Contract cleaners and facility managers in shops, clinics, schools and offices can't find enough people for daily floor washing. They want a compact robot that scrubs and dries hard floors by itself among the public, and that one cleaner can fill, empty and look after. It must fit between shelves, leave the floor dry enough to walk on, and keep clear of people and stairs. Passers-by should see it easily, and reach its stop button and screen without stooping. A cleaner must be able to push it away when it is dead, and to change wearing parts without tools.

We are a specialist maker and sell through dealers, who train users, hold spares and repair on site. The robot is a middle-priced product: cost matters, but less than uptime. We assemble and test in our own hall, and buy from regional firms in sheet metal, machining, castings, plastics, rubber, springs, electronics and finishing.

It works indoors at 5 to 40 °C, with water and mild detergent.

| Target | Value |
|---|---|
| Volume | 1,500 a year |
| Length, width, height | at most 750, 650, 1,150 mm |
| Turning round | on the spot in a 1.0 m aisle |
| Mass, dry | at most 85 kg |
| Water load | 20 kg |
| Clean water | at least 16 litres |
| Scrubbed path | at least 350 mm |
| Dried path | wider than the scrubbed path, also in bends |
| Top speed | 1 m/s |
| Ramps | up to 4° |
| Running time | 2.5 h at a mean 500 W |
| Battery | 25.6 V, for the dealers' chargers |
| Touch on the front | stops the robot at under 70 N, down to foot height |
| Safety | IEC 63327; the stop button takes power from every motor |

The designer's answer:

**What the floor and the aisle ask**

Loaded, the robot weighs 75 + 20 = 95 kg. A 4° ramp pulls back with 95 × 9.81 × sin 4° = 65 N, and gathering speed at 0.5 m/s² takes another 48 N. The aisle sets the plan: every corner must lie within 500 mm of the turning point. The water sets the volume, because clean and dirty water both need room.

**Water stacked above the machinery**

A low machine could carry its tanks flat. At the limits of 750 × 650 mm, 34 litres would lie only about 70 mm deep. They would slop and drain badly, and the stop button would sit below a standing person's hand. I build upright: machinery below 400 mm, tanks from 400 to 850, and the controls on top.

One tank with a clean-water bag inside would save space. But the suction that lifts dirty water would also act on the bag, and at 10 kPa the pump would have to draw against a metre of water. I take two tanks, one behind the other. The price is that 15 kg of water moves 165 mm aft during a shift, which moves the centre of mass by 15 × 165 / 95 = 26 mm. The drive axle therefore stands 65 mm behind the middle, so that the front castor stays loaded when the rear tank is full.

**Driving and staying level**

Two wheels of 170 mm, 420 mm apart, turn the robot on the spot. A gear motor beside each wheel would be about 175 mm long. From the wheel's inner face at 185 mm it would reach to 10 mm from the centre line, through the tool lifts, which need 40 mm each side. Hub motors avoid this. At their rated 9 N m they push with 2 × 9 / 0.085 = 212 N, against 113 N for ramp and acceleration. The rest is for rolling and blade drag. At 112 rpm they give 1 m/s.

An aluminium clamp grips each 16 mm axle by its flat. If half the robot's weight fell on one wheel, 466 N at 33 mm from the clamp would bend the axle with 15 N m, or about 46 MPa before allowing for the bore that its cable needs. With that bore, the notch at the flat's end and shocks, its life has still to be worked out.

The front castor is unsprung. Unsprung castors behind as well could lift the drive wheels off an uneven floor, so the rear pair is sprung.

**Scrubbing 400 mm in 200 mm of length**

A single disc for the least allowed path takes 350 mm of a 750 mm robot, and its drag tries to turn the robot. Two discs of 198 mm side by side need little more than half that, and turn against each other. They press with about 150 N together, an estimate to be tested. At a friction of 0.4 and a mean radius of 75 mm, each needs 75 × 0.4 × 0.075 = 2.3 N m; its motor gives 4.5.

Two parallel links of 130 mm keep the deck level. A self-locking actuator lifts it 35 mm. Its weight of about 90 N and two springs, squeezed 67 mm at about 1 N/mm, ask for some 220 N of the actuator's 500. Its pin works in a slot, so the deck can follow the floor. Two side brushes bring dirt in from the edges.

**Drying through a bend**

A blade fixed to the chassis would leave the wet track in a curve. Mine is an arc on a trailing arm, and swings 10° each way about a pin 189 mm ahead of it. The rear blade spans 487 mm. Water enters by notches in the front blade, and end blades shut the channel. Small rollers take the load once the blades have bent.

**Tanks that hold against suction**

At 10 kPa a wall of the dirty tank, 336 × 450 mm, carries 1.5 kN. Flat walls would pull in, so four grooves run round it as hoops. How far the walls still creep inward at 40 °C isn't shown, and must be calculated before moulds are ordered. The clean tank has the same body. At 1,500 a year rotational moulding in HDPE suits these hollow bodies, with 4.5 mm walls. They vary in height by about 1 %, so foam pads above them and a sliding seal at the filler take up the difference. A float ball shuts the air path before water reaches the blower.

**Steel inside, mouldings outside**

The chassis is 3 mm steel, laser cut and bent, with edges turned down 28 mm. The frame above is 1.9 mm sheet, welded. Neither needs tooling of its own. The sheet pieces of the brush deck and the squeegee are stainless.

The covers could be thermoformed, but then every screw boss and peg would be a glued-on piece. Injection moulding in 3 mm ABS, or PC-ABS for the bumper, includes them, and 1,500 sets a year can bear the moulds. It asks for draft along the pull, and for slides or drilling where a hole lies across it.

**Stopping before the touch**

At 1 m/s the loaded robot carries 48 J, and no bumper with 5 mm of travel absorbs that. The laser scanner, depth cameras and ultrasonic sensors must stop it first; the bumper reports what they miss. Two ribs inside it ride on the chassis, so a push low down can't cock its guides. Two drop sensors look at the floor 0.66 m ahead of the front castor. I estimate a wet stop from full speed at 0.55 m. Down a 4° ramp gravity takes 0.68 of that stop's 0.91 m/s² and stretches it to about 2.2 m. The dealer therefore marks each ramp on the robot's map, and the controller holds it to 0.4 m/s on the way down. That stops it in 0.4² / (2 × 0.23) = 0.35 m, to be confirmed by wet braking tests.

The stop button has two contacts. One drops the relays that feed the motors; the other cuts torque at the wheel driver.

**Bought parts, cables and hoses**

Motors, actuators, castors, brushes, blower, pump, battery, computer and sensors are bought. The battery holds 25.6 V × 50 Ah = 1,280 Wh. Boards and drivers hang on the front of a bulkhead, with the tanks behind it. Motors in the wet have sealed plugs, except the hub motors, whose own cables run up to the driver. The drain hose lies in a groove of the rear cover; its capped end is taken down to empty the tank.

**Building and servicing**

Wheels and blower go on the chassis first, then the deck and squeegee, then battery, frame and electronics. The tanks are lowered in from above and the top plate closes over them. Covers, handle and lid come last. Disc brushes are held by magnets, the two long blades by knurled nuts, the squeegee by two knobs and side brushes by thumb screws. Screws would make the small end blades and the squeegee's rollers a job for tools. So the end blades button over studs, their 5.2 mm holes stretching by about half over the 8 mm heads. The rollers run on fixed axles, each behind a flat knurled nut that seats on the axle, clear of the roller. A knob at the rear frees the wheel brakes for pushing.

**Check against the brief**

- Size: met, about 660 × 564 × 1,012 mm over squeegee nuts, side brushes and stop button.
- Turning: met. The side brushes sweep a circle of 905 mm, which leaves under 50 mm a side for steering.
- Mass: met on the estimate of 75 kg, which leaves 10 kg for the denser battery below; to be weighed.
- Clean water: met, 19 litres. The frame's 20 kg load is to be tested.
- Scrubbed path: met at 397 mm overall, but the bristles leave 3 mm between the discs, which their splay must cover. To be tested.
- Dried path: 487 mm, met on the straight. In a turn on the spot, brushes left down would reach 313 mm from the turning point, the blade only about 300. The controller therefore shuts off the water and has the brushes off the floor before such a turn. The blade follows up to 224 + 325 = 549 mm behind their front edge, so they lift 0.55 m early and it dries what they have wetted. At a dead end that leaves over half a metre unscrubbed. A bend of 200 mm radius needs the same: the inner brush reaches in to 116 mm from its centre, the blade only to about 129 mm. Wider bends, and how dry the floor is left, are to be tested.
- Speed: met, 1 m/s.
- Ramp: the motors suffice. Scrubbing with the rear tank full, the front castor lifts above 0.9 m/s², and a 4° climb takes 0.68, which leaves too little for a start. The controller therefore has the robot climb with its brushes raised, so that their 150 N rests on its wheels, and scrub ramps only on the way down. Grip, and load on the front castor, to be tested.
- Running time: 1,280 / 500 = 2.56 h, but only from a new battery run flat; to be tested. Blower and brushes alone are rated at 450 W. Missed once the battery ages: blower, frame brace and shelf leave no room for a bigger case, so a pack of denser cells is needed, its capacity to be worked out from their ageing, and it adds mass.
- Battery voltage: met, 25.6 V. The dealers must still say whether their chargers suit its 15 A socket.
- Touch: the switches should trip at about 30 N level and 55 N at the lower edge; to be tested at creeping speed. Missed at full speed, where the bumper bottoms before the robot can stop. The scanner and the speed control must both become safety-rated, and bring the robot down to creeping speed before it can touch anyone; this costs more. Missed also above the bumper's top at about 200 mm: the front shell and the hood above it have no switch, and need a pressure-sensing skin or a sprung mount with switches.
- Stop button: met by the circuit. IEC 63327 and work at 5 to 40 °C with mild detergent: to be tested.
- Wearing parts without tools: met for the brushes, all the blades and the squeegee's rollers, missed for the brushes' splash curtain, whose screws need tools. The curtain must come in halves, clipped on from below once the brushes are off; how the halves clip and still slide has to be worked out.
- Pushing when dead: open. The knob frees the wheels, but the self-locking actuators can leave the brushes down, dragging with 150 × 0.4 = 60 N. The deck needs a lift that works by hand.
- Reach without stooping: met, with stop button and screen about 1 m up. Being seen easily: to be tested.
- Volume: suits the processes. Price: not costed.

Weak spots I accept: the dirty tank signals full at about 15 litres, so a full fill can need one emptying on the way. There is no hopper for coarse litter. The rear drop sensors look down beside the base, only 63 mm behind the castors' wheels, so reversing and turning are done at creeping speed. How slow that must be stays open until the wet braking tests.

Open points, not yet in the model that follows:

- Holding up its release: the safety-rated scanner and speed control, touch sensing on the front shell and hood, the deck's hand lift, and the denser battery.
- Due before the first series: the split curtain.

design.py (build123d, millimetres) builds the pieces and their assembly, and ends with product, the parts list, where each made piece names the folder of its shop programs. Its other words: bodies: what moves as one, the first standing still; joins: how the copies of a body hold; joints: a tree, each at 0 in the pose drawn; stops: copies that meet at the end of a range; loops: pins that close a linkage; followers: pushed along until they touch; rolls: how it runs on the floor; springs: their two ends; cables: drawn only; order: each copy with the way it comes from, and how far; show: about six seconds of the product at work; along: threaded on before the wire is fixed; carries: the load of its use; yearly: how many are made in a year; spec: the ratings, loads, sizes and flows of such a product; drives: what moves each axis; tools: tool points with their payload; harnesses: wires and cables with their ends, holds and runs, cut to length. Part 1 of 5:

FILE: design.py
"""Upright autonomous floor scrubber-dryer. Millimetres and degrees; x forward, y left, z up from the floor."""

import math
from functools import cache

from build123d import *


SIDES = (1, -1)  # left, right
UP, DOWN, AHEAD, ASTERN, LEFT, RIGHT = (0, 0, 1), (0, 0, -1), (1, 0, 0), (-1, 0, 0), (0, 1, 0), (0, -1, 0)
ON_BASE, HANGING = (Align.CENTER, Align.CENTER, Align.MIN), (Align.CENTER, Align.CENTER, Align.MAX)
CUT, KEEP = Mode.SUBTRACT, Mode.INTERSECT
FAR, SKY = 400, 1100  # beyond the robot, sideways and upward
CLEAR = {3: 3.4, 4: 4.5, 5: 5.5, 6: 6.6, 8: 9}  # ISO 273 clearance holes
PITCH = {3: 0.5, 4: 0.7, 5: 0.8, 6: 1, 8: 1.25}  # a hole of one of these sizes is tapped
CLINCH = {3: 4.2, 4: 5.4, 6: 8.7}  # holes of self-clinching nuts and standoffs
RUNNING_BORE = 8.1  # acetal on an ISO 7379 shoulder of 8

# ---- Skin. The left side mirrors the right
WALL, GAP, DRAFT = 3, 1, 0.7
WAIST_X, REAR_FULL, BOW = -40, 6, 0.08  # the widest station; how square the rear corners are; how much the flanks bow
BODY_ROWS = [(220, -308, 296, 258, 7), (500, -296, 295, 251, 4.5), (750, -271, 277, 232, 3.4), (980, -235, 241, 198, 3)]  # z, rear, front, half width, fullness of the front
BODY_RINGS = [(210, 0, 0), (310, 0.15, 0), (410, 0.35, 0), (510, 0.55, 0), (600, 0.75, 0), (680, 0.92, 0), (745, 1, 0), (803, 1, 6), (865, 0.8, 8), (940, 0.45, 8), (1030, 0, 8)]  # level, share of the hood seam's slant, tuck of the shoulder
CROWN = [(-300, 975), (-100, 990), (40, 1000), (170, 985), (300, 925)]
CROWN_BLEND, HOOD_LEAN, HOOD_TUCK, HOOD_FOOT = 40, 11, 7, 610
BODY_EDGE = 223
HOOD_SEAM = [(-240, 899), (-40, 817), (150, 725), (283, 629)]
SIDE_SEAM = [(220, 114), (450, 103), (640, 67), (800, 5)]  # z, x
LEVEL_SEAM = 452
REAR_SEAM_Y = 110
CREASE = [(215, -124), (340, -140), (440, -185), (530, -277)]  # z, x
CREASE_DEPTH, CREASE_WIDTH, CREASE_FADE = 7, 22, (270, 440)
SLOT_TOP = [(-300, 838), (-240, 833), (-197, 800), (-168, 769), (-149, 738)]  # the drain hose's slot
SLOT_TIP = (-152, 709)
SLOT_BOTTOM = [(-177, 713), (-203, 750), (-223, 785), (-245, 800), (-300, 800)]
SLOT_LIP, SLOT_LIP_Y = 11, 170
UPPER_WELLS = [(-149, 849), (-4, 787), (61, 622), (-175, 462), (92, 465)]
LOWER_WELLS = [(94, 442)]
LOWER_PEGS, PEG, PEG_HOLE = [(96, 264), (-190, 264), (-190, 360)], 12, 15
SKIRT_WELLS = [(-195, 238), (-125, 238), (95, 238)]
SKIRT_PROPS = [(-160, 163), (-20, 163), (120, 163)]  # they pass a knock on to the sill
REAR_WELL_Y, REAR_WELL_Z = 80, (385, 850)
TAIL_X, TAIL_PAD = -282, 4.5  # where the rear skirt is screwed to the rear cover
TAB_X, TAB_W, TAB_SCREW_Z = -292, 44, 161  # and to two tabs of the chassis
WELL_BORE, WELL_D = 7.6, 11.6
BOSS_D, PILOT_D = 8.4, 3.3  # for 4.2 thread-forming screws
STRAP_FEET = [(256, 300), (231, 560)]  # x, z of the front shell's bosses
STRAP_BOSS_Y, STRAP_L, STRAP_W = 184, 172, 24
SONARS = [(14, 482), (192, 480)]
SONAR_PITCH, EYE_D, SONAR_H, SONAR_ROUND = 22, 16, 9, 2.5
POD_Y, POD_Z, POD_D, POD_H, POD_ROUND = 130, 488, 34, 13, 4
BADGE_Z, BADGE_D, PANE = 497, 82, 2
EYE_HOLE, EYE_CORE, BADGE_HOLE = 17, 14, 12

BASE_PLAN = (-319, 312, 270, 7)
BASE_PROFILE = [(10, 20), (0, 130), (0, 195), (36, 202), (38, 260)]  # inset, z: flank, shoulder, neck
BASE_RADII = [300, 20, 6]
SKIRT_EDGE = [(-FAR, 124), (-290, 122), (-260, 76), (-236, 34), (-86, 29), (48, 32), (84, 45), (128, 57), (142, 51)]
SKIRT_FRONT, NECK_FRONT, NECK_TOP = 143, 108, 250
VENT = (-18, 62, 206, 228)  # the cooling inlet in the neck: x from, to, z from, to
PAD = (-203, 149, 26)  # corner pad: front end, z, height
PAD_REAR, PAD_POCKET, PAD_ROUND = -286, 5, 2.5
BUMPER_TRAVEL, BUMPER_EDGE, BUMPER_TOP, BUMPER_SHOULDER = 5, 51, 201, 24
BUMPER_REAR = SKIRT_FRONT + BUMPER_TRAVEL + GAP / 2
LIGHT_END, LIGHT_Z, LIGHT_H, LIGHT_DEPTH, DIFFUSER = 200, 158, 24, 7, 2.5
LIGHT_LEAD_Y = 20
BEAD_RISE, BEAD_W, BEAD_DEPTH = 11, 3, 0.8  # the groove above the base's lower edge

SCOOP_ROWS, SCOOP_BOW = [(645, 283, 54), (825, 251, 104), (859, 266, 104)], 520  # the camera recess: z, x and half width of its floor
SCOOP_BLEND = 20
WINDOW_X, WINDOW_Z, WINDOW_W, WINDOW_H, SILL_FALL = 242, 889, 56, 28, 28
WINDOW_LAP, WINDOW_AIR = 3.5, 1.5  # the pane is bonded behind its opening, all round; its distance from the camera
BROW_X, BROW_Z, BROW_LEAN, BROW_WINDOW, BROW_PANE = 247.7, 831.5, 8, (60, 15), (66, 22)
BROW_CAMERA, BROW_TILT = (229.5, 0, 849), 35  # it sees from 6 to 64 degrees under level
LID_X, LID_HALF, LID_RADII, LEDGE = (-203, 192), 145, (4, 80), 14
GRIP_X, GRIP_Z, GRIP = 196.5, 962, (29, 24)  # the finger dish that runs in under the lid
SHOULDER_HOLE, SHOULDER_HOLE_D = (-185, 160), 6
HINGE_X, HINGE_Y, HINGE_Z, HINGE_SEAT_Z, LID_OPEN = -188, 124, 966, 949, 90  # hinges and open lid stand clear of the recovery tank's mouth
LEDGE_END = -130
HOOD_POSTS = [(-65, 131), (97, 131)]
HOOD_SEAT = 965
SPRUE_X, SPRUE_Y, GATE_NOTCH = 45, -28, 12
HOOD_GATES = [(LID_X[1] - LEDGE, SPRUE_Y), *[(SPRUE_X, side * (LID_HALF - LEDGE)) for side in SIDES]]
STOP_X, STOP_DISH, STOP_SEAT, PANEL_HOLE = 58, 58, 989, 22.3  # IEC 60947-5-1 panel hole
START_X, START_D, START_SEAT = 126, 44, 985
SCREEN_X, SCREEN_Z, SCREEN_TILT, SCREEN = -55, 990, 5, (112, 178)  # 7 inch touch screen
HANDLE_X, HANDLE_Z, HANDLE_Y, HANDLE_REACH, HANDLE_BEND, HANDLE_RISE = -190, 917, 212, 92, 75, 12
HANDLE_D, HANDLE_WALL = 22.225, 1.5
KNUCKLE_D, KNUCKLE_L, KNUCKLE_ROUND, KNUCKLE_BORE, KNUCKLE_SOCKET = 30, 30, 4, 22.5, 8
KNUCKLE_FLOOR, KNUCKLE_WELL = 12, 10.5
COLLAR_D, COLLAR_Y, HANDLE_BOLTS = 41, (163, 198), 16

# ---- Chassis and frame
PLATE, SHEET, THICK, THIN = 3.04, 1.9, 6.35, 1.52
FLOOR_Z = 180  # top of the chassis
UNDER_Z = FLOOR_Z - PLATE
CHASSIS_X, CHASSIS_HALF, SILL_X, SILL_Y, SILL_H = (-284, 303.9), 236, (-200, 150), 246, 28
NOSE_BOW, NOSE_CORNER = 15, 70
NOSE_HALF, NOSE_X, NOSE_PASSAGE = 51.5, (-110, 284), (195, 157)
NOSE_EDGE = [(NOSE_X[0], 159), (15, 153), (60, 137), (186, 137), (206, 117)]
FRAME_X, FRAME_Y, FOOT_W, FOOT_HOLES = (-215, 124), 202, 25, (-195, -120, 100)
INSIDE_Y = FRAME_Y - SHEET
SHELF_Z, TOP_Z, BULKHEAD_X, FLANGE = 400, 865, 100, 24
SHELF_REAR, TOP_X, TOP_FLANGE_X, TOP_SCREWS = -262, (-232, 160), (-135, 50), (-110, 30)
TOP_REAR, TOP_SCREW_Z = TOP_X[0], TOP_Z - 15
FRAME_EDGE = [(124, 775), (70, 859), (-160, 859), (-160, 762), (-180, 738), (-190, 690), (-195, 470), (-215, 400)]
FRAME_WINDOWS = [[(-106, 192), (72, 192), (72, 375), (-106, 375)], [(-155, 420), (65, 420), (38, 560), (38, 640), (-40, 825), (-115, 825), (-125, 720), (-155, 660)]]
GROMMETS, GROMMET_HOLE, GROMMET_BORE = [(86, 184), (196, 172)], 20, 15
BRAKE_PASSAGE = (-222, 58)
PASSAGES = [(172, 535), (-172, 524)]  # y, z of the bulkhead's grommets
TOP_PASSAGE, SEALED_BORE = (132, 150), 6.5
EAR_X, EAR_SCREWS = (-206, 35), (-195, -125, 20)
BRACE_X, BRACE_Z, BRACE_BOLT = 72, (215, 312), (86, 36)

# ---- Running gear
WHEEL_X, WHEEL_Y, WHEEL_D, WHEEL_W = -65, 210, 170, 50  # the axle stays behind the centre of mass with the recovery tank full
AXLE_Z, AXLE_D, AXLE_FLAT, AXLE_L = WHEEL_D / 2, 16, 6, 72
CLAMP_Y, CLAMP_W, CLAMP_T, CLAMP_BOLTS, CLAMP_NIP = 161, 63.5, 31.75, 40, 0.4
CLAMP_WINDOW, CLAMP_THREAD, CAP_T = (40, 40, 10), 18, 9.53
CASTOR_X, CASTOR_Y, CASTOR_PLATE, CASTOR_BOLTS = -190, 100, (76, 72, 2.5), (60, 56)
# It stands on the drive wheels and the front castor; the rear castors are sprung, so that they cannot unload the drive wheels
# It gathers speed at 0.5 m/s2; with the brushes down and the recovery tank full the front castor stays down up to 0.9
REAR_CASTOR, FRONT_CASTOR = (75, 25, 25, 125), (50, 20, 18, 96)  # wheel, tread, trail, height
FRONT_CASTOR_X = 245
HAT_HALF, HAT_BRIM, HAT_BOLTS = 46, 68, (120, 44)

# ---- Brush deck and lifts
BRUSH_X, BRUSH_Y, BRUSH_D, BRUSH_H, BRISTLE_H = 125, 100, 198, 36, 17
DECK_Z, DECK_R, DECK_WAIST, DECK_RISE = 50, 102, 59, 35
DECK_TOP = DECK_Z + PLATE
CURTAIN, CURTAIN_LAP, CURTAIN_HEM, CURTAIN_PLAY = 3, 7, 3, 0.8
CURTAIN_PINS, CURTAIN_PIN_L, CURTAIN_LUG = 184, 16, 20  # as the bristles wear it comes to stand on the floor, and the deck sinks inside it
MOTOR_D, MOTOR_L, MOTOR_PILOT, MOTOR_BOLTS, SHAFT_D, KEY_W, KEY_TOP = 80, 175, 40, 64, 14, 5, 9.3  # DIN 6885 key 5 x 5
HUB_AF, HUB_Z, HUB_L, MAGNET = 34.925, 20, 26, (32, 22, 3)
NOZZLE_X = BRUSH_X + 60
FORK_HALF, CHEEK_FOOT, LINK_HALF, LINK_L, LINK_BACK, LINK_EYE = 40, 29, 35.4, 130, 19, 11
DECK_PINS_Z = (83, 125)
LINK_ANGLE = math.degrees(math.asin(DECK_RISE / 2 / LINK_L))
KEEL_PIN_X = BRUSH_X - LINK_L * math.cos(math.radians(LINK_ANGLE))
KEEL_PINS_Z = tuple(z + DECK_RISE / 2 for z in DECK_PINS_Z)
KEEL_X, KEEL_BOLTS, TOWER_X, TOWER_BOLTS = (-66, 10), (52, 40), (111, 176), (44, 40)
PIN_D, PIN_HOLE, PIN_L, PIN_HEAD, PIN_GROOVE = 9.95, 10.3, 85, (16, 3), (8, 80.5, 1.1)  # DIN 6799 groove: diameter, place, width
BUSH_HOLE, BUSH_PRESS, PIN_CHAMFER = 12, 0.08, 0.8
DECK_JACK, ARM_JACK, JACK_PIN_Z, JACK_SHUT, JACK_HOLE = (162, 100), (-200, 114), 290, 155, 40  # x and z of each rod's pin
STAND_L, STAND_BOLTS = 56, (40, 48)
DECK_STROKE, DECK_RIDE, ARM_STROKE, ARM_RIDE = 50, 12, 40, 15  # the strokes between the end switches
SPRING_Y, SPRING_D, SPRING_WIRE, SPRING_COILS = 175, 36, 2.5, 11
DECK_SPRING_FREE, ARM_SPRING_FREE = 150, 165  # the brushes press with 15 kg
SEAT_D, SEAT_T, SEAT_PEG, SEAT_H = 37, 3, 30, 13
SWEEP_X, SWEEP_Y, SWEEP_D, SWEEP_Z, SWEEP_MOTOR, SWEEP_BOLTS = 255, 215, 134, 72, 28, 20
SWEEP_WEB, SWEEP_FOOT, SWEEP_T = -30, -52, 4.76

# ---- Squeegee
ARM_PIVOT, ARM_X, ARM_SPRING_X = (-50, 90), (-216, -37), -157
SWING_X, SWING_SLOT, SWING, SWING_PIN, SWING_WASHER, SWING_GRIP = -120, 72, 10, 8, 2.5, 12  # the play between the washers lets the blades roll 1.5 degrees each way
ARC_X, CARRIER_R, CARRIER, CARRIER_Z, CARRIER_ARC = 20, 329, 25.4, 24, 42
YOKE_Z = CARRIER_Z + CARRIER
ARM_Z = YOKE_Z + THICK + SWING_WASHER + 0.1
BLADE, BLADE_H, BLADE_ARC, BLADE_NOTCH = 3, 48, 45, (5, 7)
BLADE_BOLTS, BLADE_BOLT_Z, BAND_H = (-38, -22, -5.5, 5.5, 22, 38), 33, 20
BLADE_SETTING, END_STUDS, END_THREAD, END_HOLE = (-1, 5), 14, 8, 5.2  # slots let each end of a blade be set for pitch and wear
KNOB_ARC, BRACKET_ARCS, CARRIER_THREAD, PORT = 10, (35.5, 40.5), 13, (17, 44)
PIPE_D, SPOUT_WALL, SPOUT_L, SPOUT_LEAN = 31.75, 1.5, 50, 30
ROLLER_X, ROLLER_Y, ROLLER_D, ROLLER_W, ROLLER_EDGE, ROLLER_AXLE = -197, 224, 40, 15.6, 3, 16
ROLLER_Z = ROLLER_D / 2 + 1.5  # the rollers land once the blades have bent; the blades are drawn straight
CENTRING_Y, CENTRING_X, CENTRING_D, CENTRING_WIRE, CENTRING_COILS, CENTRING_FREE = 23, (-110, -52), 11, 1.8, 18, 50
CENTRING_Z, HOOK_SEAT = YOKE_Z - 7, 0.87  # from the end of a centring spring to what its hook bears on

# ---- Water and air
TANK_HALF, TANK_WALL, TANK_CORNER, TANK_EDGE, NECK_H = 168, 4.5, 35, 10, 31
HOOPS, HOOP_R, HOOP_DEPTH = range(90, 316, 75), 26, 10  # they carry the vacuum
FOAM_PAD, THICK_PAD, FOAM_GAP = (30, 60, 6), (60, 30, 8), 4
TANK_PAD, TANK_GAP = (60, 30, 14), 13  # the pads, drawn squeezed, are 20 thick when free: a tank may come out of its mould 1 % taller or shorter
TANK_PLAY = 0.5  # the shelf's tabs are bent to suit each batch of tanks
TANK_H = TOP_Z - SHEET - TANK_GAP - SHELF_Z
RECOVERY_X, FRESH_X, TANK_L = -147, 18, 152
RECOVERY_NECK, NECK_AT, RECOVERY_MOUTH, MOUTH_X = (118, 256, 30), (3, 19), (86, 196, 19), 8  # places from the tank's middle
FRESH_NECK, FRESH_MOUTH = 110, 88
TANK_PADS, FRONT_PADS = [(FRESH_X, 110), (FRESH_X, -110), (RECOVERY_X, -135)], [(60, 440), (0, 820)]
PIPE_Z, PIPE_WALL, PIPE_HOLE, SUCTION_X, AIR_PIPE = (372, 816), 1.8, 40.5, RECOVERY_X + MOUTH_X, (-165, 108)
CONNECTOR_D, CONNECTOR_L, CONNECTOR_FLANGE, BACKNUT, SEAL_T, SEAL_SET = 40, 17, (54, 3), (48, 8), 2.5, 2  # M40 x 1.5
OUTLET_L, OUTLET_KEY, UNION_NUT, UNION_DEPTH, UNION_WASHER = 26, 24, 14, 11, (38, 28)  # the swivel nut stops on its washer, 2.5 short of the backnut
STAY_EYE, STAY_SCREW_Z, STAY_SCREWS, REST_SCREWS = 40, 795, (98, 118), (-80, 5)
TOP_ELBOW_R, TOP_CUFF, CAGE_D, CAGE_L, CAGE_SPIGOT, BALL_D = 21, 12, 38, 60, 8, 32
HOUSING_D, HOUSING_H, HOUSING_Z, HOUSING_REACH, HOUSING_AIM, FILTER_D, PLUG_DEPTH = 58, 45, 817, 64, -62, 44, 7
STUB_Z = PIPE_Z[1] + TOP_ELBOW_R - HOUSING_Z
SUMP_Y, SUMP_D, SUMP_DEPTH = -70, 70, 12
DRAIN_Z, DRAIN_AIM, DRAIN_D, DRAIN_REACH, DRAIN_NOTCH, DRAIN_KNEE, FITTING_HOLE = 345, 168, 29, 24, 118, 159, 23  # reach, the shelf's notch and knee from the sump
DRAIN_WAY, DRAIN_BEND, DRAIN_TAIL = [(-258, 0, 810), (-250, -121, 822)], 102, 92  # three diameters inside each bend
DRAIN_CUFFS, RIB_PITCH, RIB_H = (22, 14), 7, 1
CHANNEL_W, CHANNEL_X, CHANNEL_LEAN, HOSE_PORT_AT, HOSE_PORT = 32, -284, 6, (-33, 388), (58, 92)  # the hose comes out by this port, and lies in a groove of the rear cover
CAP_AT, CAP_WAY, CAP_D, CAP_L = (-174, -219, 744), 33, 30, 26
CLIP_FOOT = -FRAME_Y - CAP_AT[1]
TAP_AT, FLOATS = (-22, -113), [(-122, 760), (FRESH_X, 440)]
BASKET, BASKET_Y, BASKET_Z, BASKET_WALL, BASKET_DRAFT = (76, 56, 83), -65, 783, 2, 1.5
BASKET_PEGS, BASKET_PEG, REST_TONGUE = 42, (4, 10), 14
GASKET, LID_WALL, LID_LAP, LID_PLAY = 3, 2.5, 9, 0.4
RECOVERY_LID_DEPTH, FILLER_CAP_DEPTH = 10, 16  # on a tank 1 % short the lid still clears the basket and the filter plug
FUNNEL, FUNNEL_X, FUNNEL_CORNER, FUNNEL_DRAFT, FUNNEL_BOLTS = (190, 210, 28), 13, 45, 3, (90, 124)  # it holds 0.9 litres above a full tank
SPIGOT_D, SPIGOT_L, FUNNEL_GAP, FUNNEL_STEP = 76, 24, 9, 9  # its spigot slides in the neck's seal, 6 either way
BLOWER_D, BLOWER_Z, BLOWER_H, BLOWER_FEET, EXHAUST = 124, 195, 173, 52, (-58, 58)  # a cuff bridges the gap to the air pipe, so that the tank cannot stand on the blower
BAFFLE, BAFFLE_DROP, BAFFLE_BOLTS = 48, 24, [(-16, 35), (0, 35)]
PUMP_AT, PUMP_BOLTS, PUMP_PORTS, PUMP_H = (-162, -135), (64, 70), (22, -38), 55

# ---- Electrics
BATTERY_X, BATTERY, HOLDER_X, HOLDER_W, HOLDER_BOLT_Y = -15, (170, 294, 175), 15, 30, 163
HOLDER_Z, BATTERY_STOP_X = FLOOR_Z + BATTERY[2] + FOAM_GAP, BATTERY_X - BATTERY[0] / 2 - GAP
BOARD, BOARD_T, BOARD_BOLTS, STANDOFF_L = (160, 100), 1.6, (150, 90), 12
BOARD_LIFT = STANDOFF_L - SHEET
BOARDS = {"Motor board": (100, 450), "Power board": (-100, 600), "Control board": (100, 620)}  # y, z on the bulkhead
DRIVER_AT, DRIVER, COMPUTER_AT, COMPUTER, SPEAKER_AT, SPEAKER = (-100, 450), (136, 96, 31), (0, 780), (150, 110, 45), (-132, 790), (44, 70, 20)
EAR = 7  # from a unit's side to its screws
SCANNER_X, SCANNER_D, SCANNER_EARS, SCANNER_LEAD = 234, 76, 92, 135
SIDE_DROP_AT, DROP_EARS, DROP_WINDOW = (170, 222), 32, 14  # one pair looks straight down, ahead of the drive wheels
REAR_DROP_AT, REAR_DROP_Z, REAR_DROP_TILT = (-278, 185), 178, 25  # the rear pair looks outward, between the skirt's edge and the squeegee's swing
DROP_TONGUE, TONGUE_RELIEF = (22, 32, 24), 4  # the chassis's tongue for each of these: width, length inboard and outboard of the sensor
# The front pair looks out through the scanner's slit, at the floor 0.66 m ahead of the front castor; from 1 m/s on a wet floor the robot stops in 0.55 m
LOOKOUT_AT, LOOKOUT_KNEE, LOOKOUT_TILT, LOOKOUT_TOE = (196, 68), 51, 19, 12
LOOKOUT, LOOKOUT_RISE, LOOKOUT_FOOT, LOOKOUT_BOLTS = (26, 20, 13), 14, 14, 14
SERVICE_X, SERVICE_Y, SERVICE_W, BREAKER_Z, CHARGE_Z = -273, -68, 56, 310, 268
GUIDE_Y, SWITCH_Y, GUIDE_Z, GUIDE_X, GUIDE_BOSS_X, SWITCH_POST_X = 135, 80, 157, 238, 284, 266
GUIDE_L, GUIDE_BORE, SWITCH_GAP = 60, 8.4, 1  # the wide bore lets one corner go in alone
GUIDE_BUSH = (18, GUIDE_L - (GUIDE_BOSS_X - GUIDE_X) - PLATE, 7)  # flange diameter and thickness, shank length; the spring draws the flange against its bracket
BUMPER_SPRING = (15, 1.3, 9, 54)  # outside, wire, coils, free length
SKID_AT, SKID, SKID_LIFT = (288, 80), (1.6, 24), 0.2  # two ribs of the bumper ride on the chassis, so that a push low down cannot cock the guides
CAMERA, CAMERA_BEND_Z, CAMERA_BOLTS = (60, 22, 18), 868, 40
CAMERA_WEB_X = WINDOW_X - PANE - CAMERA[2]

# ---- Bought units
LUG, SCANNER_LUG, TIE_H, SOCKET, SEALED_SOCKET = 3, 7, 12, (14, 7, 5), (14, 13, 12)
SWEEP_MOTOR_L, SWEEP_SCREW_Z, JACK_MOTOR = 64, 56, 38
STEM, BARB, SEAL_LIP = 17, 19, 2  # of the fittings that push into the tanks
EXHAUST_Z, INLET_H, FITTING_PORT, NOZZLE_REACH, JET, TAP_DROP, FLOAT_TAIL, DRAIN_BORE = 104, 18, 12, 16, 0.7, 18, 10, 25
SERVICE_BODY = 36  # across the strainer and the brake release
CUFF, CUFF_D, CUFF_BORE, ELBOW_DROP, ELBOW_REACH = 16, 39, 30, 23, 26
HOSE_D, HOSE_SOCKET = 36, (42, 20)
MOUTH_Z, UNION_Z = SHELF_Z + TANK_H + NECK_H, SHELF_Z - SUMP_DEPTH + TANK_WALL - OUTLET_L
FUNNEL_Z = MOUTH_Z + FUNNEL_GAP
SENSOR_BACK, SENSOR_DEPTH, SCREEN_BACK, BUTTON_BACK, SOCKET_BACK, SWITCH_BACK = 3.5, 12, 12, 36, 26, 24
DROP, AERIAL_AT, AERIAL = (DROP_EARS - 2 * EAR, 20, 13), (130, -60), (40, 70, 12)
HINGE_W, HINGE_R, HINGE_FOOT, HINGE_BOLTS, LEAF_W, LEAF_T, LEAF_TOP, LEAF_SCREWS = 30, 6, 27, (19, 10.5), 12, 6, 2, (16, 54)


# ======== Shapes that several pieces share ========


def through(rows, u):
    """The values at u of the smooth curves through the rows' columns."""
    weights = [math.prod((u - b[0]) / (a[0] - b[0]) for b in rows if b is not a) for a in rows]
    return [sum(w * row[k] for w, row in zip(weights, rows)) for k in range(1, len(rows[0]))]


def facing(origin, way, across=None):
    """A plane at origin that looks along way; its x is level where it can be."""
    level = Vector(UP).cross(Vector(way))
    return Plane(origin, across or (level if level.length > 0.1 else AHEAD), way)


def slope(length, angle=DRAFT):
    return length * math.tan(math.radians(angle))


def ease(u, start, end):
    """Rises smoothly from 0 at start to 1 at end."""
    share = min(max((u - start) / (end - start), 0), 1)
    return share * share * (3 - 2 * share)


def plan(turn, rear, front, half, full, inset):
    """A point of the plan outline: a rectangle with bowed sides and soft corners."""
    c, s = math.cos(turn), math.sin(turn)
    end, full = (front, full) if c > 0 else (rear, REAR_FULL)
    reach = (1 - BOW) * (abs(c) ** full + abs(s) ** full) ** (-1 / full) + BOW
    return WAIST_X + (abs(end - WAIST_X) * reach - inset) * c, (half * reach - inset) * s


def ring(point, angles=range(-180, 180, 9)):
    """A closed curve through point(turn) at the angles round the robot."""
    points = [Vector(point(math.radians(angle))) for angle in angles]
    return Wire(Edge.make_spline(points, periodic=True, parameters=[*angles, angles[0] + 360]))


@cache
def body(inset=0):
    """The tapered body, or what lies inset under its skin."""

    def point(turn, level, slant, tuck):
        z = level
        for _ in range(4):
            x, y = plan(turn, *through(BODY_ROWS, z), inset + tuck)
            z = level + slant * (through(HOOD_SEAM, x)[0] - through(HOOD_SEAM, 0)[0])
        return x, y, z

    return Solid.make_loft([ring(lambda turn: point(turn, *row)) for row in BODY_RINGS])


def stacked(bands):
    """The solid inside bands of rings, each band lofted by itself."""
    faces = [face for rings in bands for face in Shell.make_loft(rings).faces()]
    return Solid(Shell([*faces, Face(bands[0][0]), Face(bands[-1][-1])]))


def base_ring(set_back, z, inset=0):
    rear, front, half, full = BASE_PLAN
    return ring(lambda turn: (*plan(turn, rear + set_back, front - set_back, half - set_back, full, inset), z), range(-90, 270, 9))


@cache
def base(inset=0):
    """The base with its shoulder and neck."""
    with BuildLine(mode=Mode.PRIVATE) as profile:
        FilletPolyline(*BASE_PROFILE, radius=BASE_RADII)
    bands = [[(edge @ (k / 4), (edge % (k / 4)).cross(Vector(UP)) * inset) for k in range(5)] for edge in profile.wire().order_edges()]
    return stacked([[base_ring(p.X, p.Y + step.Y, step.X) for p, step in band] for band in bands])


def on_skin(origin, way):
    """The plane that touches the body where a line from inside leaves it."""
    hits = body().find_intersection_points(Axis(origin, way))
    return facing(*max(hits, key=lambda hit: hit[0].dot(Vector(way))))


def side_zone(curve, *corners):
    """All that lies, seen from the side, between a curve and some corners."""
    with BuildPart() as zone:
        with BuildSketch(Plane.XZ.offset(-FAR)):
            with BuildLine():
                Spline(curve)
                Polyline(curve[-1], *corners, curve[0])
            make_face()
        extrude(amount=2 * FAR, dir=RIGHT)
    return zone.part


def above_crown(depth):
    return side_zone([(x, z - depth) for x, z in CROWN], (FAR, SKY), (-FAR, SKY))


def above_hood_seam(shift):
    return side_zone([(x, through(HOOD_SEAM, x)[0] + shift) for x in range(-330, 331, 110)], (FAR, SKY), (-FAR, SKY))


def ahead_of_side_seam(shift):
    return side_zone([(through(SIDE_SEAM, z)[0] + shift, z) for z in range(200, 901, 140)], (FAR, 900), (FAR, 200))


def behind_crease(grow):
    return side_zone([(through(CREASE, z)[0] + grow, z + grow) for z in range(400, 581, 45)], (-FAR, 400))


def taper(d, length, angle=DRAFT):
    """A drafted pin along z that widens from d."""
    with BuildPart() as pin:
        Cone(d / 2, d / 2 + slope(length, angle), length, align=ON_BASE)
    return pin.part


def drafted(plane, length, width, radius, depth, angle=DRAFT):
    """A rounded rectangle on the plane that widens with depth."""
    with BuildPart() as block:
        for offset in (0, depth):
            grow = slope(offset, angle)
            with BuildSketch(plane.offset(offset)):
                RectangleRounded(length + 2 * grow, width + 2 * grow, radius + grow)
        loft(ruled=True)
    return block.part


def pins_to_skin(seats, d, skin, angle=DRAFT):
    """Bosses from their seats out to the middle of the wall."""
    with BuildPart() as pins:
        with Locations(*seats):
            add(taper(d, 70, angle))
        add(skin, mode=KEEP)
    return pins.part


def crosses_to_skin(seats, width, skin):
    """Crossed ribs from their seats out to the middle of the wall."""
    with BuildPart() as crosses:
        for seat in seats:
            add([drafted(seat, width, 1.5, 0.5, 70, 0.55), drafted(seat, 1.5, width, 0.5, 70, 0.55)])
        add(skin, mode=KEEP)
    return crosses.part


def well_bores(seats):
    """Sunk screw holes, each with a floor of one wall on its seat."""
    with BuildPart() as bores:
        with Locations(*seats):
            Cylinder(CLEAR[4] / 2, 4 * WALL)
            with Locations((0, 0, WALL)):
                add(taper(WELL_BORE, 70))
    return bores.part


def side_seats(points, side=1):
    return [facing((x, side * FRAME_Y, z), (0, side, 0)) for x, z in points]


def other_hand(piece):
    with BuildPart() as mirrored:
        mirror(piece, about=Plane.XZ)
    return mirrored.part


REAR_SEATS = [facing((x, side * REAR_WELL_Y, z), ASTERN) for x, z in zip((SHELF_REAR, TOP_REAR), REAR_WELL_Z) for side in SIDES]
TAIL_SEATS = [facing((TAIL_X, side * REAR_WELL_Y, SKIRT_WELLS[0][1]), ASTERN) for side in SIDES]
TAB_SEATS = [facing((TAB_X, side * REAR_WELL_Y, TAB_SCREW_Z), ASTERN) for side in SIDES]
SHELL_SEATS = [facing((x, side * STRAP_BOSS_Y, z), AHEAD) for x, z in STRAP_FEET for side in SIDES]
HOOD_SEATS = [facing((x, side * y, HOOD_SEAT), UP) for x, y in HOOD_POSTS for side in SIDES]
SONAR_SEATS = [on_skin((x, 0, z), (0, side, 0)) for x, z in SONARS for side in SIDES]
POD_SEATS = [on_skin((0, side * POD_Y, POD_Z), AHEAD) for side in SIDES]
BADGE_SEAT = on_skin((0, 0, BADGE_Z), AHEAD).offset(1.2)
SCREEN_SEAT = facing((SCREEN_X, 0, SCREEN_Z), Vector(UP).rotate(Axis.Y, -SCREEN_TILT), Vector(AHEAD).rotate(Axis.Y, -SCREEN_TILT))
LID_SEATS = [facing((HINGE_X + x, side * HINGE_Y, HINGE_Z + LEAF_TOP), UP) for side in SIDES for x in LEAF_SCREWS]
CAMERA_SEATS = [facing((206, side * 48, 954), UP) for side in SIDES]
WINDOW_SEAT = facing((WINDOW_X + WINDOW_AIR, 0, WINDOW_Z), Vector(AHEAD).rotate(Axis.Y, -1))
BROW_SEAT = facing((BROW_X, 0, BROW_Z), Vector(AHEAD).rotate(Axis.Y, BROW_LEAN))
DRAIN_LINE = facing((RECOVERY_X, SUMP_Y, DRAIN_Z), Vector(AHEAD).rotate(Axis.Z, DRAIN_AIM))
EYES = [(0, side * SONAR_PITCH / 2) for side in SIDES]
SONAR_CONES, POD_CONES = [(EYES[0], 21, 11.6), (EYES[1], 14, 11.2)], [((0, 0), POD_D / 2, 13)]


# ======== White covers ========


@cache
def creased(inset):
    """The lower body, with its left flank set in behind the crease."""

    def point(turn, z):
        row, line = through(BODY_ROWS, z), through(CREASE, z)[0]
        x, y = plan(turn, *row, 0)
        behind = (line - x) / math.hypot(1, through(CREASE, z + 1)[0] - line)
        depth = CREASE_DEPTH * ease(behind, -CREASE_WIDTH / 2, CREASE_WIDTH / 2) * ease(z, *CREASE_FADE) * ease(abs(y), REAR_SEAM_Y, FRAME_Y)
        return *plan(turn, *row, inset + depth), z

    angles = [*range(-180, 30, 30), *range(36, 100, 9), 104, *range(107, 144, 2), 146, 150, 155, 162, 171]  # close together along the crease
    return Solid.make_loft([ring(lambda turn: point(turn, z), angles) for z in range(210, 586, 15)])


@cache
def white_shell(form):
    with BuildPart() as shell:
        add(form(0))
        split(bisect_by=Plane.XY.offset(BODY_EDGE))
        add(above_hood_seam(-GAP / 2), mode=CUT)
        add(form(WALL), mode=CUT)
    return shell.part


def under_level_seam(shift):
    with BuildPart() as zone:
        Box(2 * FAR, 2 * FAR, LEVEL_SEAM + shift, align=ON_BASE)
        add(behind_crease(2 * WALL + shift))
    return zone.part


def hose_slot(grow, start):
    """The drain hose's slot round the rear corner, from y = start outward."""
    with BuildPart() as slot:
        for y in (start, FAR):
            g = grow + slope(y - FRAME_Y, 1)
            top = [(x + 0.7 * g * (k > 0), z + 0.8 * g) for k, (x, z) in enumerate(SLOT_TOP)]
            bottom = [(x - 0.7 * g * (k < 4), z - 0.8 * g) for k, (x, z) in enumerate(SLOT_BOTTOM)]
            with BuildSketch(Plane.XZ.offset(-y)):
                with BuildLine():
                    Spline(*top, (SLOT_TIP[0] + 0.7 * g, SLOT_TIP[1] - 0.7 * g), *bottom)
                    Line(bottom[-1], top[0])
                make_face()
        loft(ruled=True)
    return slot.part


def upper_panel(with_slot):
    with BuildPart() as panel:
        add(white_shell(body))
        split(bisect_by=facing((0, REAR_SEAM_Y + GAP, 0), LEFT))
        add(ahead_of_side_seam(-GAP / 2), mode=CUT)
        add(under_level_seam(GAP / 2), mode=CUT)
        if with_slot:
            add((hose_slot(WALL, SLOT_LIP_Y) & body(WALL / 2)) - body(SLOT_LIP))
            add(hose_slot(0, 0), mode=CUT)
        add(pins_to_skin(side_seats(UPPER_WELLS), WELL_D, body(WALL / 2)))
        add(well_bores(side_seats(UPPER_WELLS)), mode=CUT)
        with Locations(SONAR_SEATS[0]), Locations(*EYES):
            Cylinder(EYE_HOLE / 2, 4 * WALL, mode=CUT)
    return panel.part


def make_left_upper_panel():
    return upper_panel(with_slot=False)


def make_right_upper_panel():
    return other_hand(upper_panel(with_slot=True))


@cache
def make_left_lower_panel():
    with BuildPart() as panel:
        add(white_shell(creased))
        split(bisect_by=facing((0, REAR_SEAM_Y + GAP, 0), LEFT))
        add(ahead_of_side_seam(-GAP / 2), mode=CUT)
        add(under_level_seam(-GAP / 2), mode=KEEP)
        add(pins_to_skin(side_seats(LOWER_WELLS), WELL_D, creased(WALL / 2)))
        add(well_bores(side_seats(LOWER_WELLS)), mode=CUT)
        pegs = [seat.offset(-6) for seat in side_seats(LOWER_PEGS)]  # they plug into grommets in the frame
        add(crosses_to_skin(pegs, PEG, creased(WALL / 2)))
    return panel.part


def make_right_lower_panel():
    return other_hand(make_left_lower_panel())


@cache
def front_moulding():
    with BuildPart() as shell:
        add(white_shell(body))
        add(ahead_of_side_seam(GAP / 2), mode=KEEP)
        add(pins_to_skin(SHELL_SEATS, BOSS_D, body(WALL / 2)))
        add(pins_to_skin(SHELL_SEATS, PILOT_D, body(WALL + 0.3), -0.55), mode=CUT)
        for inset, mode in ((0, Mode.ADD), (WALL, CUT)):  # a flat seat for the badge
            with Locations(BADGE_SEAT.offset(-inset)):
                Cylinder(BADGE_D / 2 - inset, WALL, align=HANGING, mode=mode)
    return shell.part


def make_front_shell():
    with BuildPart() as shell:
        add(front_moulding())
        with Locations(*SONAR_SEATS[2:]), Locations(*EYES):
            Cylinder(EYE_HOLE / 2, 4 * WALL, mode=CUT)
        with Locations(*POD_SEATS):
            Cylinder(EYE_HOLE / 2, 4 * WALL, mode=CUT)
        with Locations(BADGE_SEAT):
            Cylinder(BADGE_HOLE / 2, 4 * WALL, mode=CUT)  # the sprue is drilled out under the badge
    return shell.part


def hose_channel(grow):
    """The drain hose's groove, up the rear cover and over to its right edge."""
    with BuildLine(mode=Mode.PRIVATE) as middle:
        FilletPolyline(HOSE_PORT_AT, *[point[1:] for point in DRAIN_WAY], radius=DRAIN_BEND)
    with BuildPart() as groove:
        for depth in (-70, 30):
            with BuildSketch(Plane.YZ.offset(CHANNEL_X - depth)):
                SlotArc(middle.wire(), CHANNEL_W + 2 * (grow + slope(depth + 70, 1)))
        loft(ruled=True)
    return groove.part


def channelled(inset):
    """The body with the drain hose's groove."""
    with BuildPart() as groove:
        add(hose_channel(inset))
        split(bisect_by=facing((CHANNEL_X + inset, 0, DRAIN_Z), Vector(ASTERN).rotate(Axis.Y, CHANNEL_LEAN)))
    return body(inset) - groove.part


def make_rear_cover():
    with BuildPart() as cover:
        add(white_shell(channelled))
        with Locations((-FAR, 0, 0)):
            Box(FAR, 2 * REAR_SEAM_Y, SKY, align=ON_BASE, mode=KEEP)
        add(pins_to_skin(REAR_SEATS, WELL_D, body(WALL / 2)))
        add(well_bores(REAR_SEATS), mode=CUT)
        add(pins_to_skin(TAIL_SEATS, BOSS_D, body(WALL / 2)))
        add(pins_to_skin(TAIL_SEATS, PILOT_D, body(WALL + 0.3), -0.55), mode=CUT)
        with BuildSketch(Plane.YZ):
            with Locations(HOSE_PORT_AT):
                RectangleRounded(*HOSE_PORT, 5)
            with Locations(*[(side * SERVICE_Y, (BREAKER_Z + CHARGE_Z) / 2) for side in SIDES]):
                RectangleRounded(60, 82, 10)
        extrude(amount=-FAR, mode=CUT)
    return cover.part


# ======== Hood and lid ========


def scoop(grow):
    """The recess under the camera's brow; its bowed floor blends into its flanks."""
    with BuildPart() as recess:
        for (z, x, half), lift in zip(SCOOP_ROWS, (0, 0.2, 0.4)):
            floor, edge, half = x - grow, x - grow - half**2 / (2 * SCOOP_BOW), half + 0.6 * grow
            with BuildSketch(Plane.XY.offset(z + lift * grow)) as section:
                with BuildLine():
                    ThreePointArc((edge, -half), (floor, 0), (edge, half))
                    Polyline((edge, half), (edge + 45, half + 25), (edge + 45, -half - 25), (edge, -half))
                make_face()
                fillet(section.vertices().group_by(Axis.X)[0], SCOOP_BLEND + grow)
        loft(ruled=True)
    return recess.part


@cache
def dome(inset):
    """The hood's wall, its crown and the blend between them."""
    lean = math.radians(HOOD_LEAN)

    def shoulder(turn):
        z = HOOD_SEAT
        for _ in range(3):
            z = through(CROWN, plan(turn, *through(BODY_ROWS, z), HOOD_TUCK)[0])[0] - CROWN_BLEND * (1 - math.sin(lean))
        return z

    def blend(turn, share):
        angle = lean + share * (math.pi / 2 - lean)
        x, y = plan(turn, *through(BODY_ROWS, shoulder(turn)), HOOD_TUCK + CROWN_BLEND * math.cos(lean) - (CROWN_BLEND - inset) * math.cos(angle))
        return x, y, through(CROWN, x)[0] - CROWN_BLEND + (CROWN_BLEND - inset) * math.sin(angle)

    def wall(turn, share):
        row = through(BODY_ROWS, HOOD_FOOT + share * (shoulder(turn) - HOOD_FOOT))
        return *plan(turn, *row, HOOD_TUCK + inset * math.cos(lean)), HOOD_FOOT + share * (blend(turn, 0)[2] - HOOD_FOOT)

    def crown(turn, share):
        x, y, _ = Vector(blend(turn, 1)) * (1 - share) + Vector(STOP_X + 4 * math.cos(turn), 4 * math.sin(turn)) * share
        return x, y, through(CROWN, x if share < 1 else STOP_X)[0] - inset

    return stacked([[ring(lambda turn: band(turn, k / 6)) for k in range(7)] for band in (wall, blend, crown)])


def lid_zone(grow):
    """The lid's outline, upright."""
    with BuildPart() as zone:
        with BuildSketch(Plane.XY.offset(HOOD_SEAT - 20)) as outline:
            with Locations((sum(LID_X) / 2, 0)):
                Rectangle(LID_X[1] - LID_X[0] + 2 * grow, 2 * (LID_HALF + grow))
            for end, radius in zip((0, -1), LID_RADII):
                fillet(outline.vertices().group_by(Axis.X)[end], max(radius + grow, min(LID_RADII)))
        extrude(amount=100)
    return zone.part


def window_mouth(grow=0):
    """The upper camera's opening, whose sill falls outward."""
    with BuildPart() as mouth:
        for depth in (-1, 24):
            spread, fall = grow + slope(depth, 1), slope(depth, SILL_FALL)
            with BuildSketch(facing((WINDOW_X + 1 + depth, 0, WINDOW_Z - fall / 2), AHEAD)):
                RectangleRounded(WINDOW_W + 2 * spread, WINDOW_H + 2 * spread + fall, 6 + spread)
        loft(ruled=True)
    return mouth.part


def brow_mouth(grow=0):
    return drafted(facing((BROW_X - 10, 0, BROW_Z), AHEAD), BROW_WINDOW[0] + 2 * grow, BROW_WINDOW[1] + 2 * grow, 3 + grow, 30, 1)


def finger_dish(grow=0):
    return drafted(facing((GRIP_X, 0, GRIP_Z - grow), UP), GRIP[0] + 2 * grow, GRIP[1] + 2 * grow, 8 + grow, 30, 1)


def make_hood():
    with BuildPart() as hood:
        add(dome(0) - scoop(0))
        add(above_hood_seam(GAP / 2), mode=KEEP)
        add(dome(WALL) - scoop(WALL), mode=CUT)
        with BuildPart(mode=Mode.PRIVATE) as ledge:  # the lid lies on it
            add(lid_zone(GAP + WALL))
            add(above_crown(2 * WALL + 0.5), mode=KEEP)
            with Locations(*HOOD_SEATS):
                add(taper(WELL_D, 50))
            split(bisect_by=facing((LEDGE_END - 30, 0, 0), AHEAD))
            add(dome(WALL / 2), mode=KEEP)
        add(ledge.part)
        add(finger_dish(WALL - 0.5) & dome(WALL / 2))
        with BuildPart(mode=Mode.PRIVATE) as frame:  # a flat seat for the upper pane, which runs out into the wall above it
            sill = Vector(WINDOW_X, 0, WINDOW_Z - WINDOW_H / 2 - WINDOW_LAP)
            add(drafted(facing(sill - (0, 0, 12), UP), 50, WINDOW_W + 2 * WINDOW_LAP, 2, 75, 1) & dome(WALL / 2))
            split(bisect_by=WINDOW_SEAT)
            split(bisect_by=facing(sill, Vector(UP).rotate(Axis.Y, SILL_FALL)))
        with BuildPart(mode=Mode.PRIVATE) as seat:  # the lower pane is bonded to it
            add(brow_mouth(WALL + 0.5) & dome(WALL / 2))
            add(scoop(WALL / 2), mode=CUT)
            split(bisect_by=BROW_SEAT)
        add([frame.part, seat.part])
        add(lid_zone(GAP) & above_crown(WALL + 0.5), mode=CUT)
        with BuildPart(mode=Mode.PRIVATE) as mouth:
            with Locations((-2 * GAP, 0)):
                add(lid_zone(GAP + 0.5))
            split(bisect_by=facing((LEDGE_END, 0, 0), ASTERN))  # the lid's tail dips in here
            add(lid_zone(-LEDGE))
            with Locations(*[(x, y, HOOD_SEAT) for x, y in HOOD_GATES]):
                Cylinder(GATE_NOTCH / 2, 100)  # the gates are cut out here
            with Locations(*HOOD_SEATS):
                Cylinder(WELL_D / 2 + 3, 100, mode=CUT)
        add(mouth.part, mode=CUT)
        add(well_bores(HOOD_SEATS), mode=CUT)
        add(pins_to_skin(CAMERA_SEATS, BOSS_D, dome(WALL / 2)))
        with Locations(*CAMERA_SEATS):
            add(taper(PILOT_D, 15, -DRAFT), mode=CUT)
        add([window_mouth(), brow_mouth(), finger_dish()], mode=CUT)
        with Locations(*[(*at, HOOD_SEAT) for at in both(SHOULDER_HOLE)]):
            add(taper(SHOULDER_HOLE_D, 30), mode=CUT)  # warm air leaves here
        for side in SIDES:
            with Locations(facing((HANDLE_X, side * COLLAR_Y[0], HANDLE_Z), (0, side, 0))):
                add(taper(COLLAR_D, 60), mode=CUT)
    return hood.part


def dishes(grow):
    """The lid's hollows for the stop button, the start button and the screen."""
    with BuildPart() as hollows:
        with Locations((STOP_X, 0, STOP_SEAT - grow)):
            add(taper(STOP_DISH - 12 + 1.2 * grow, 20, 30))
        with Locations((START_X, 0, START_SEAT - grow)):
            add(taper(START_D + 1 + 2 * grow, 25, 2))
        add(drafted(SCREEN_SEAT.offset(-grow), SCREEN[0] + 1 + 2 * grow, SCREEN[1] + 1 + 2 * grow, 6 + grow, 20, SCREEN_TILT + 2))
    return hollows.part


def make_lid():
    with BuildPart() as lid:
        add(dome(0) & lid_zone(0))
        add(dishes(0), mode=CUT)
        add(dome(WALL) - dishes(WALL), mode=CUT)
        with BuildPart(mode=Mode.PRIVATE) as rib:  # a rib all round
            under = Plane.XY.offset(HOOD_SEAT + 6).moved(Pos(22, 0, 0))
            add(drafted(under, 290, 226, 60, 40))
            add(drafted(under, 287, 223, 58.5, 40, -DRAFT), mode=CUT)
            with Locations(*LID_SEATS):
                add(taper(WELL_D, 40))
            add(above_crown(WALL / 2), mode=CUT)
        add(rib.part)
        add(well_bores(LID_SEATS), mode=CUT)
        with Locations((STOP_X, 0, STOP_SEAT), (START_X, 0, START_SEAT)):
            Cylinder(PANEL_HOLE / 2, 4 * WALL, mode=CUT)
        with BuildSketch(Plane.XY.offset(SCREEN_Z)):
            with Locations((SCREEN_X, 0)):
                RectangleRounded(SCREEN[0] - 18, SCREEN[1] - 18, 4)
        extrude(amount=12, both=True, mode=CUT)
    return lid.part


# ======== Base ========


def light_zone(grow):
    """The light strip's band, round at its ends and drafted toward the front."""
    half = LIGHT_H / 2 + grow
    start = LIGHT_END + LIGHT_H / 2
    wide = half + slope(FAR - start)
    with BuildPart() as zone:
        with BuildSketch(Plane.XZ.offset(-FAR)):
            with BuildLine():
                Polyline((start, LIGHT_Z - half), (FAR, LIGHT_Z - wide), (FAR, LIGHT_Z + wide), (start, LIGHT_Z + half))
                ThreePointArc((start, LIGHT_Z + half), (start - half, LIGHT_Z), (start, LIGHT_Z - half))
            make_face()
        extrude(amount=2 * FAR, dir=RIGHT)
    return zone.part


def pad_zone(grow):
    front, z, height = PAD
    return drafted(facing(((front + PAD_REAR) / 2, FRAME_Y, z), LEFT), front - PAD_REAR + 2 * grow, height + 2 * grow, 10 + grow, 80, 1)


def pocketed(zone, depth, inset):
    """The base with a pocket of even depth."""
    with BuildPart() as form:
        add(base(inset))
        add(zone(inset) - base(depth + inset), mode=CUT)
    return form.part


def bead(line, draft=0):
    """A shallow groove along a line of the side view; with draft it widens toward the front."""
    flare = [slope(x - line[0][0], draft) for x, _ in line]
    with BuildPart() as groove:
        with BuildSketch(Plane.XZ.offset(-FAR)):
            Polygon(*[(x, z + BEAD_RISE - f) for (x, z), f in zip(line, flare)], *[(x, z + BEAD_RISE + BEAD_W + f) for (x, z), f in zip(line, flare)][::-1], align=None)
        extrude(amount=2 * FAR)
        add(base(BEAD_DEPTH), mode=CUT)
    return groove.part

@cache
def make_left_skirt():
    with BuildPart() as skirt:
        with BuildSketch(Plane.XZ.offset(-REAR_SEAM_Y - GAP)):
            Polygon(*SKIRT_EDGE[:-1], (SKIRT_FRONT, SKIRT_EDGE[-1][1]), (SKIRT_FRONT, VENT[2]), (NECK_FRONT, VENT[2]), (NECK_FRONT, NECK_TOP), (-FAR, NECK_TOP), align=None)
            with Locations((sum(VENT[:2]) / 2, sum(VENT[2:]) / 2)):
                RectangleRounded(VENT[1] - VENT[0], VENT[3] - VENT[2], 3, mode=CUT)
        extrude(amount=-FAR)
        add(pocketed(pad_zone, PAD_POCKET, 0), mode=KEEP)
        add(pocketed(pad_zone, PAD_POCKET, WALL), mode=CUT)
        add(bead([(x, z - 4) for x, z in [(-160, 31), *SKIRT_EDGE[4:8], (BUMPER_REAR, SKIRT_EDGE[7][1])]]), mode=CUT)
        add(crosses_to_skin([facing((x, SILL_Y + GAP, z), LEFT) for x, z in SKIRT_PROPS], 16, base(WALL / 2)))
        add(pins_to_skin(side_seats(SKIRT_WELLS), WELL_D, base(WALL / 2)))
        add(well_bores(side_seats(SKIRT_WELLS)), mode=CUT)
    return skirt.part


def make_right_skirt():
    return other_hand(make_left_skirt())


def make_rear_skirt():
    with BuildPart() as skirt:
        with Locations((-FAR, 0, SKIRT_EDGE[1][1])):
            Box(FAR, 2 * REAR_SEAM_Y, NECK_TOP - SKIRT_EDGE[1][1], align=ON_BASE)
        add(base(0), mode=KEEP)
        add(base(WALL), mode=CUT)
        with Locations(*TAIL_SEATS):
            Cylinder(WELL_D / 2, TAIL_PAD, align=HANGING)
            Cylinder(CLEAR[4] / 2, 4 * WALL, mode=CUT)
        add(pins_to_skin(TAB_SEATS, WELL_D, base(WALL / 2)))
        add(well_bores(TAB_SEATS), mode=CUT)
    return skirt.part


def under_bumper():
    """What lies under the bumper's lower edge, which is drafted toward the rear."""
    return side_zone([(0, BUMPER_EDGE + slope(BASE_PLAN[1])), (FAR, BUMPER_EDGE + slope(BASE_PLAN[1] - FAR))], (FAR, 0), (0, 0))


def make_bumper():
    guides = [facing((GUIDE_BOSS_X, side * GUIDE_Y, GUIDE_Z), AHEAD) for side in SIDES]
    posts = [facing((SWITCH_POST_X, side * SWITCH_Y, GUIDE_Z), AHEAD) for side in SIDES]
    skids = [facing((x, y, FLOOR_Z + SKID_LIFT + SKID[1] / 2), AHEAD) for x, y in both(SKID_AT)]
    with BuildPart() as bumper:
        with Locations((BUMPER_REAR, 0, 0)):
            Box(FAR, 2 * FAR, BUMPER_TOP + 10, align=(Align.MIN, Align.CENTER, Align.MIN))
        add(under_bumper(), mode=CUT)
        add(pocketed(light_zone, LIGHT_DEPTH, 0), mode=KEEP)
        add(pocketed(light_zone, LIGHT_DEPTH, WALL), mode=CUT)
        extrude(Face(base_ring(BUMPER_SHOULDER, FLOOR_Z)), amount=50, dir=UP, mode=CUT)  # the scanner looks out over the shoulder
        add(bead([(SKIRT_FRONT, BUMPER_EDGE), (FAR, BUMPER_EDGE)], 0.55), mode=CUT)
        add(pins_to_skin(guides, 12.5, base(LIGHT_DEPTH + WALL / 2)))
        add(crosses_to_skin(guides, 19, base(LIGHT_DEPTH + WALL / 2)))  # the spring sits on these ribs
        add(pins_to_skin(guides, 6.5, base(LIGHT_DEPTH + WALL + 0.3), -DRAFT), mode=CUT)
        with Locations(*guides):
            Cylinder(3.5, 12, align=ON_BASE, mode=CUT)  # heat-set insert M6
        add(crosses_to_skin(posts, 14, base(LIGHT_DEPTH + WALL / 2)))
        add([drafted(seat, *SKID, 0.5, 30, 0.55) & base(WALL / 2) for seat in skids])
        with Locations(facing((BASE_PLAN[1], LIGHT_LEAD_Y, LIGHT_Z), ASTERN)):
            add(taper(12, 20), mode=CUT)  # for the light strip's lead
    return bumper.part


# ======== Trim ========


def band(zone, outer, inner):
    """The part of a zone between two depths under the base's skin."""
    with BuildPart() as strip:
        add(zone)
        add(base(outer), mode=KEEP)
        add(base(inner), mode=CUT)
    return strip.part


def make_diffuser():
    return band(light_zone(-0.3), -0.3, DIFFUSER)


@cache
def make_left_corner_pad():
    with BuildPart() as pad:
        add(band(pad_zone(-3), -1, PAD_POCKET - 0.1))
        fillet(pad.faces().sort_by(SortBy.AREA)[-2:].sort_by(Axis.Y)[-1].edges(), PAD_ROUND)
    return pad.part


def make_right_corner_pad():
    return other_hand(make_left_corner_pad())


def eye_housing(cones, height, blend):
    """Hollow cones (place, foot radius, top radius) with rounded crowns, each with a hole for an ultrasonic eye."""
    wall = 1.8
    with BuildPart() as housing:
        for inset, mode in ((0, Mode.ADD), (wall, CUT)):
            for place, foot, top in cones:
                with BuildPart(mode=mode) as cone:
                    with Locations(place):
                        Cone(foot - 1.2 * inset, top - 0.4 * inset, height - inset, align=ON_BASE)
                    fillet(cone.edges().filter_by(GeomType.CIRCLE).sort_by(Axis.Z)[-1], blend - inset)
        with Locations(*[place for place, _, _ in cones]):
            Cylinder(EYE_D / 2, height, align=ON_BASE, mode=CUT)
            with Locations((0, 0, height)):
                Cone(EYE_D / 2, EYE_D / 2 + 0.5, 0.5, align=HANGING, mode=CUT)
    return housing.part


def make_sonar_housing():
    return eye_housing(SONAR_CONES, SONAR_H, SONAR_ROUND)


def make_sensor_pod():
    return eye_housing(POD_CONES, POD_H, POD_ROUND)


def make_badge():
    with BuildPart() as badge:
        Cylinder(BADGE_D / 2, PANE, align=ON_BASE)
    return badge.part


def make_camera_window():
    with BuildPart() as pane:
        with BuildSketch():
            RectangleRounded(WINDOW_W + 2 * WINDOW_LAP, WINDOW_H + 2 * WINDOW_LAP, 6 + WINDOW_LAP)
        extrude(amount=PANE)
    return pane.part


def make_brow_window():
    with BuildPart() as pane:
        with BuildSketch():
            RectangleRounded(*BROW_PANE, 6)
        extrude(amount=PANE)
    return pane.part


def make_handle():
    """Lies level, with the knuckles' axis along y."""
    with BuildPart() as handle:
        with BuildLine():
            FilletPolyline((-KNUCKLE_SOCKET, HANDLE_Y), (-HANDLE_REACH, HANDLE_Y), (-HANDLE_REACH, -HANDLE_Y), (-KNUCKLE_SOCKET, -HANDLE_Y), radius=HANDLE_BEND)
        with BuildSketch(facing((-KNUCKLE_SOCKET, HANDLE_Y, 0), ASTERN)):
            Circle(HANDLE_D / 2)
            Circle(HANDLE_D / 2 - HANDLE_WALL, mode=CUT)
        sweep()
    return handle.part


def make_knuckle():
    with BuildPart() as knuckle:
        Cylinder(KNUCKLE_D / 2, KNUCKLE_L, align=ON_BASE)
        fillet(knuckle.edges().sort_by(Axis.Z)[-1], KNUCKLE_ROUND)
        with Locations(facing((-KNUCKLE_SOCKET, 0, HANDLE_Y - COLLAR_Y[1]), ASTERN)):
            Cylinder(KNUCKLE_BORE / 2, KNUCKLE_D, align=ON_BASE, mode=CUT)
        with Locations((0, 0, KNUCKLE_L)), GridLocations(0, HANDLE_BOLTS, 1, 2):
            CounterBoreHole(CLEAR[6] / 2, KNUCKLE_WELL / 2, KNUCKLE_L - KNUCKLE_FLOOR)  # plugged
    return knuckle.part


def make_collar():
    with BuildPart() as collar:
        Cylinder(COLLAR_D / 2 - 0.25, COLLAR_Y[1] - COLLAR_Y[0], align=ON_BASE)
        chamfer(collar.edges().filter_by(GeomType.CIRCLE).sort_by(Axis.Z)[-1], 1)
        with GridLocations(0, HANDLE_BOLTS, 1, 2):
            Hole(CLEAR[6] / 2)
    return collar.part


# ======== Chassis and frame ========


def tapped_blind(d, depth):
    """A blind thread under z = 0, with its deeper core hole."""
    core, bottom = (d - PITCH[d]) / 2, depth + 3 * PITCH[d]
    return turned([(0, 0), (d / 2, 0), (d / 2, -depth), (core, -depth), (core, -bottom), (0, -bottom - 0.6 * core)])


def turned(outline):
    """An outline of (radius, z) revolved about z."""
    with BuildPart() as piece:
        with BuildSketch(Plane.XZ):
            Polygon(*outline, align=None)
        revolve(axis=Axis.Z)
    return piece.part


def folded(plane, corners, t, span):
    """Sheet bent along the corners, with its metal on their left and inside radii of t; span is measured along the plane's normal."""
    corners = [Vector(corner) for corner in corners]
    lefts = [Vector(UP).cross(b - a).normalized() for a, b in zip(corners, corners[1:])]
    pairs = list(zip([lefts[0], *lefts], [*lefts, lefts[-1]]))
    inner = [corner + (a + b) * (t / (1 + a.dot(b))) for corner, (a, b) in zip(corners, pairs)]
    turns_left = [a.cross(b).Z > 0 for a, b in pairs[1:-1]]
    with BuildPart() as sheet:
        with BuildSketch(plane.offset(span[0])) as section:
            Polygon(*corners, *inner[::-1], align=None)
            for bend in [(a, b) if left else (b, a) for a, b, left in zip(inner[1:], corners[1:], turns_left)]:
                for corner, radius in zip(bend, (t, 2 * t)):
                    fillet(section.vertices().sort_by_distance(corner)[0], radius)
        extrude(amount=span[1] - span[0], dir=plane.z_dir)
    return sheet.part


def channel(half, web_z, tip_z, t, span):
    """A channel along x: the outside of its web at web_z, its legs reaching to tip_z."""
    corners = [(-half, tip_z), (-half, web_z), (half, web_z), (half, tip_z)]
    return folded(Plane.YZ, corners if tip_z > web_z else corners[::-1], t, span)


def centred(length, middle=0):
    return middle - length / 2, middle + length / 2


def pattern(centre, pitch):
    """Four holes round a centre."""
    return [(centre[0] + a * pitch[0] / 2, centre[1] + b * pitch[1] / 2) for a in SIDES for b in SIDES]


def both(*points):
    """Points of the left side, then their mirror images."""
    return [(x, side * y) for side in SIDES for x, y in points]


def holes(plane, *sets):
    """A sketch of round holes; each set is a diameter and its centres."""
    with BuildSketch(plane) as sketch:
        for d, centres in sets:
            with Locations(*centres):
                Circle(d / 2)
    return sketch.sketch


def eared(centre, size):
    return [(centre[0] + side * (size[0] / 2 + EAR), centre[1]) for side in SIDES]


CLAMP_HOLES = both(*[(WHEEL_X + side * CLAMP_BOLTS / 2, CLAMP_Y) for side in SIDES])
HAT_HOLES = both(*pattern((CASTOR_X, CASTOR_Y), HAT_BOLTS))
FRONT_CASTOR_HOLES = pattern((FRONT_CASTOR_X, 0), CASTOR_BOLTS)
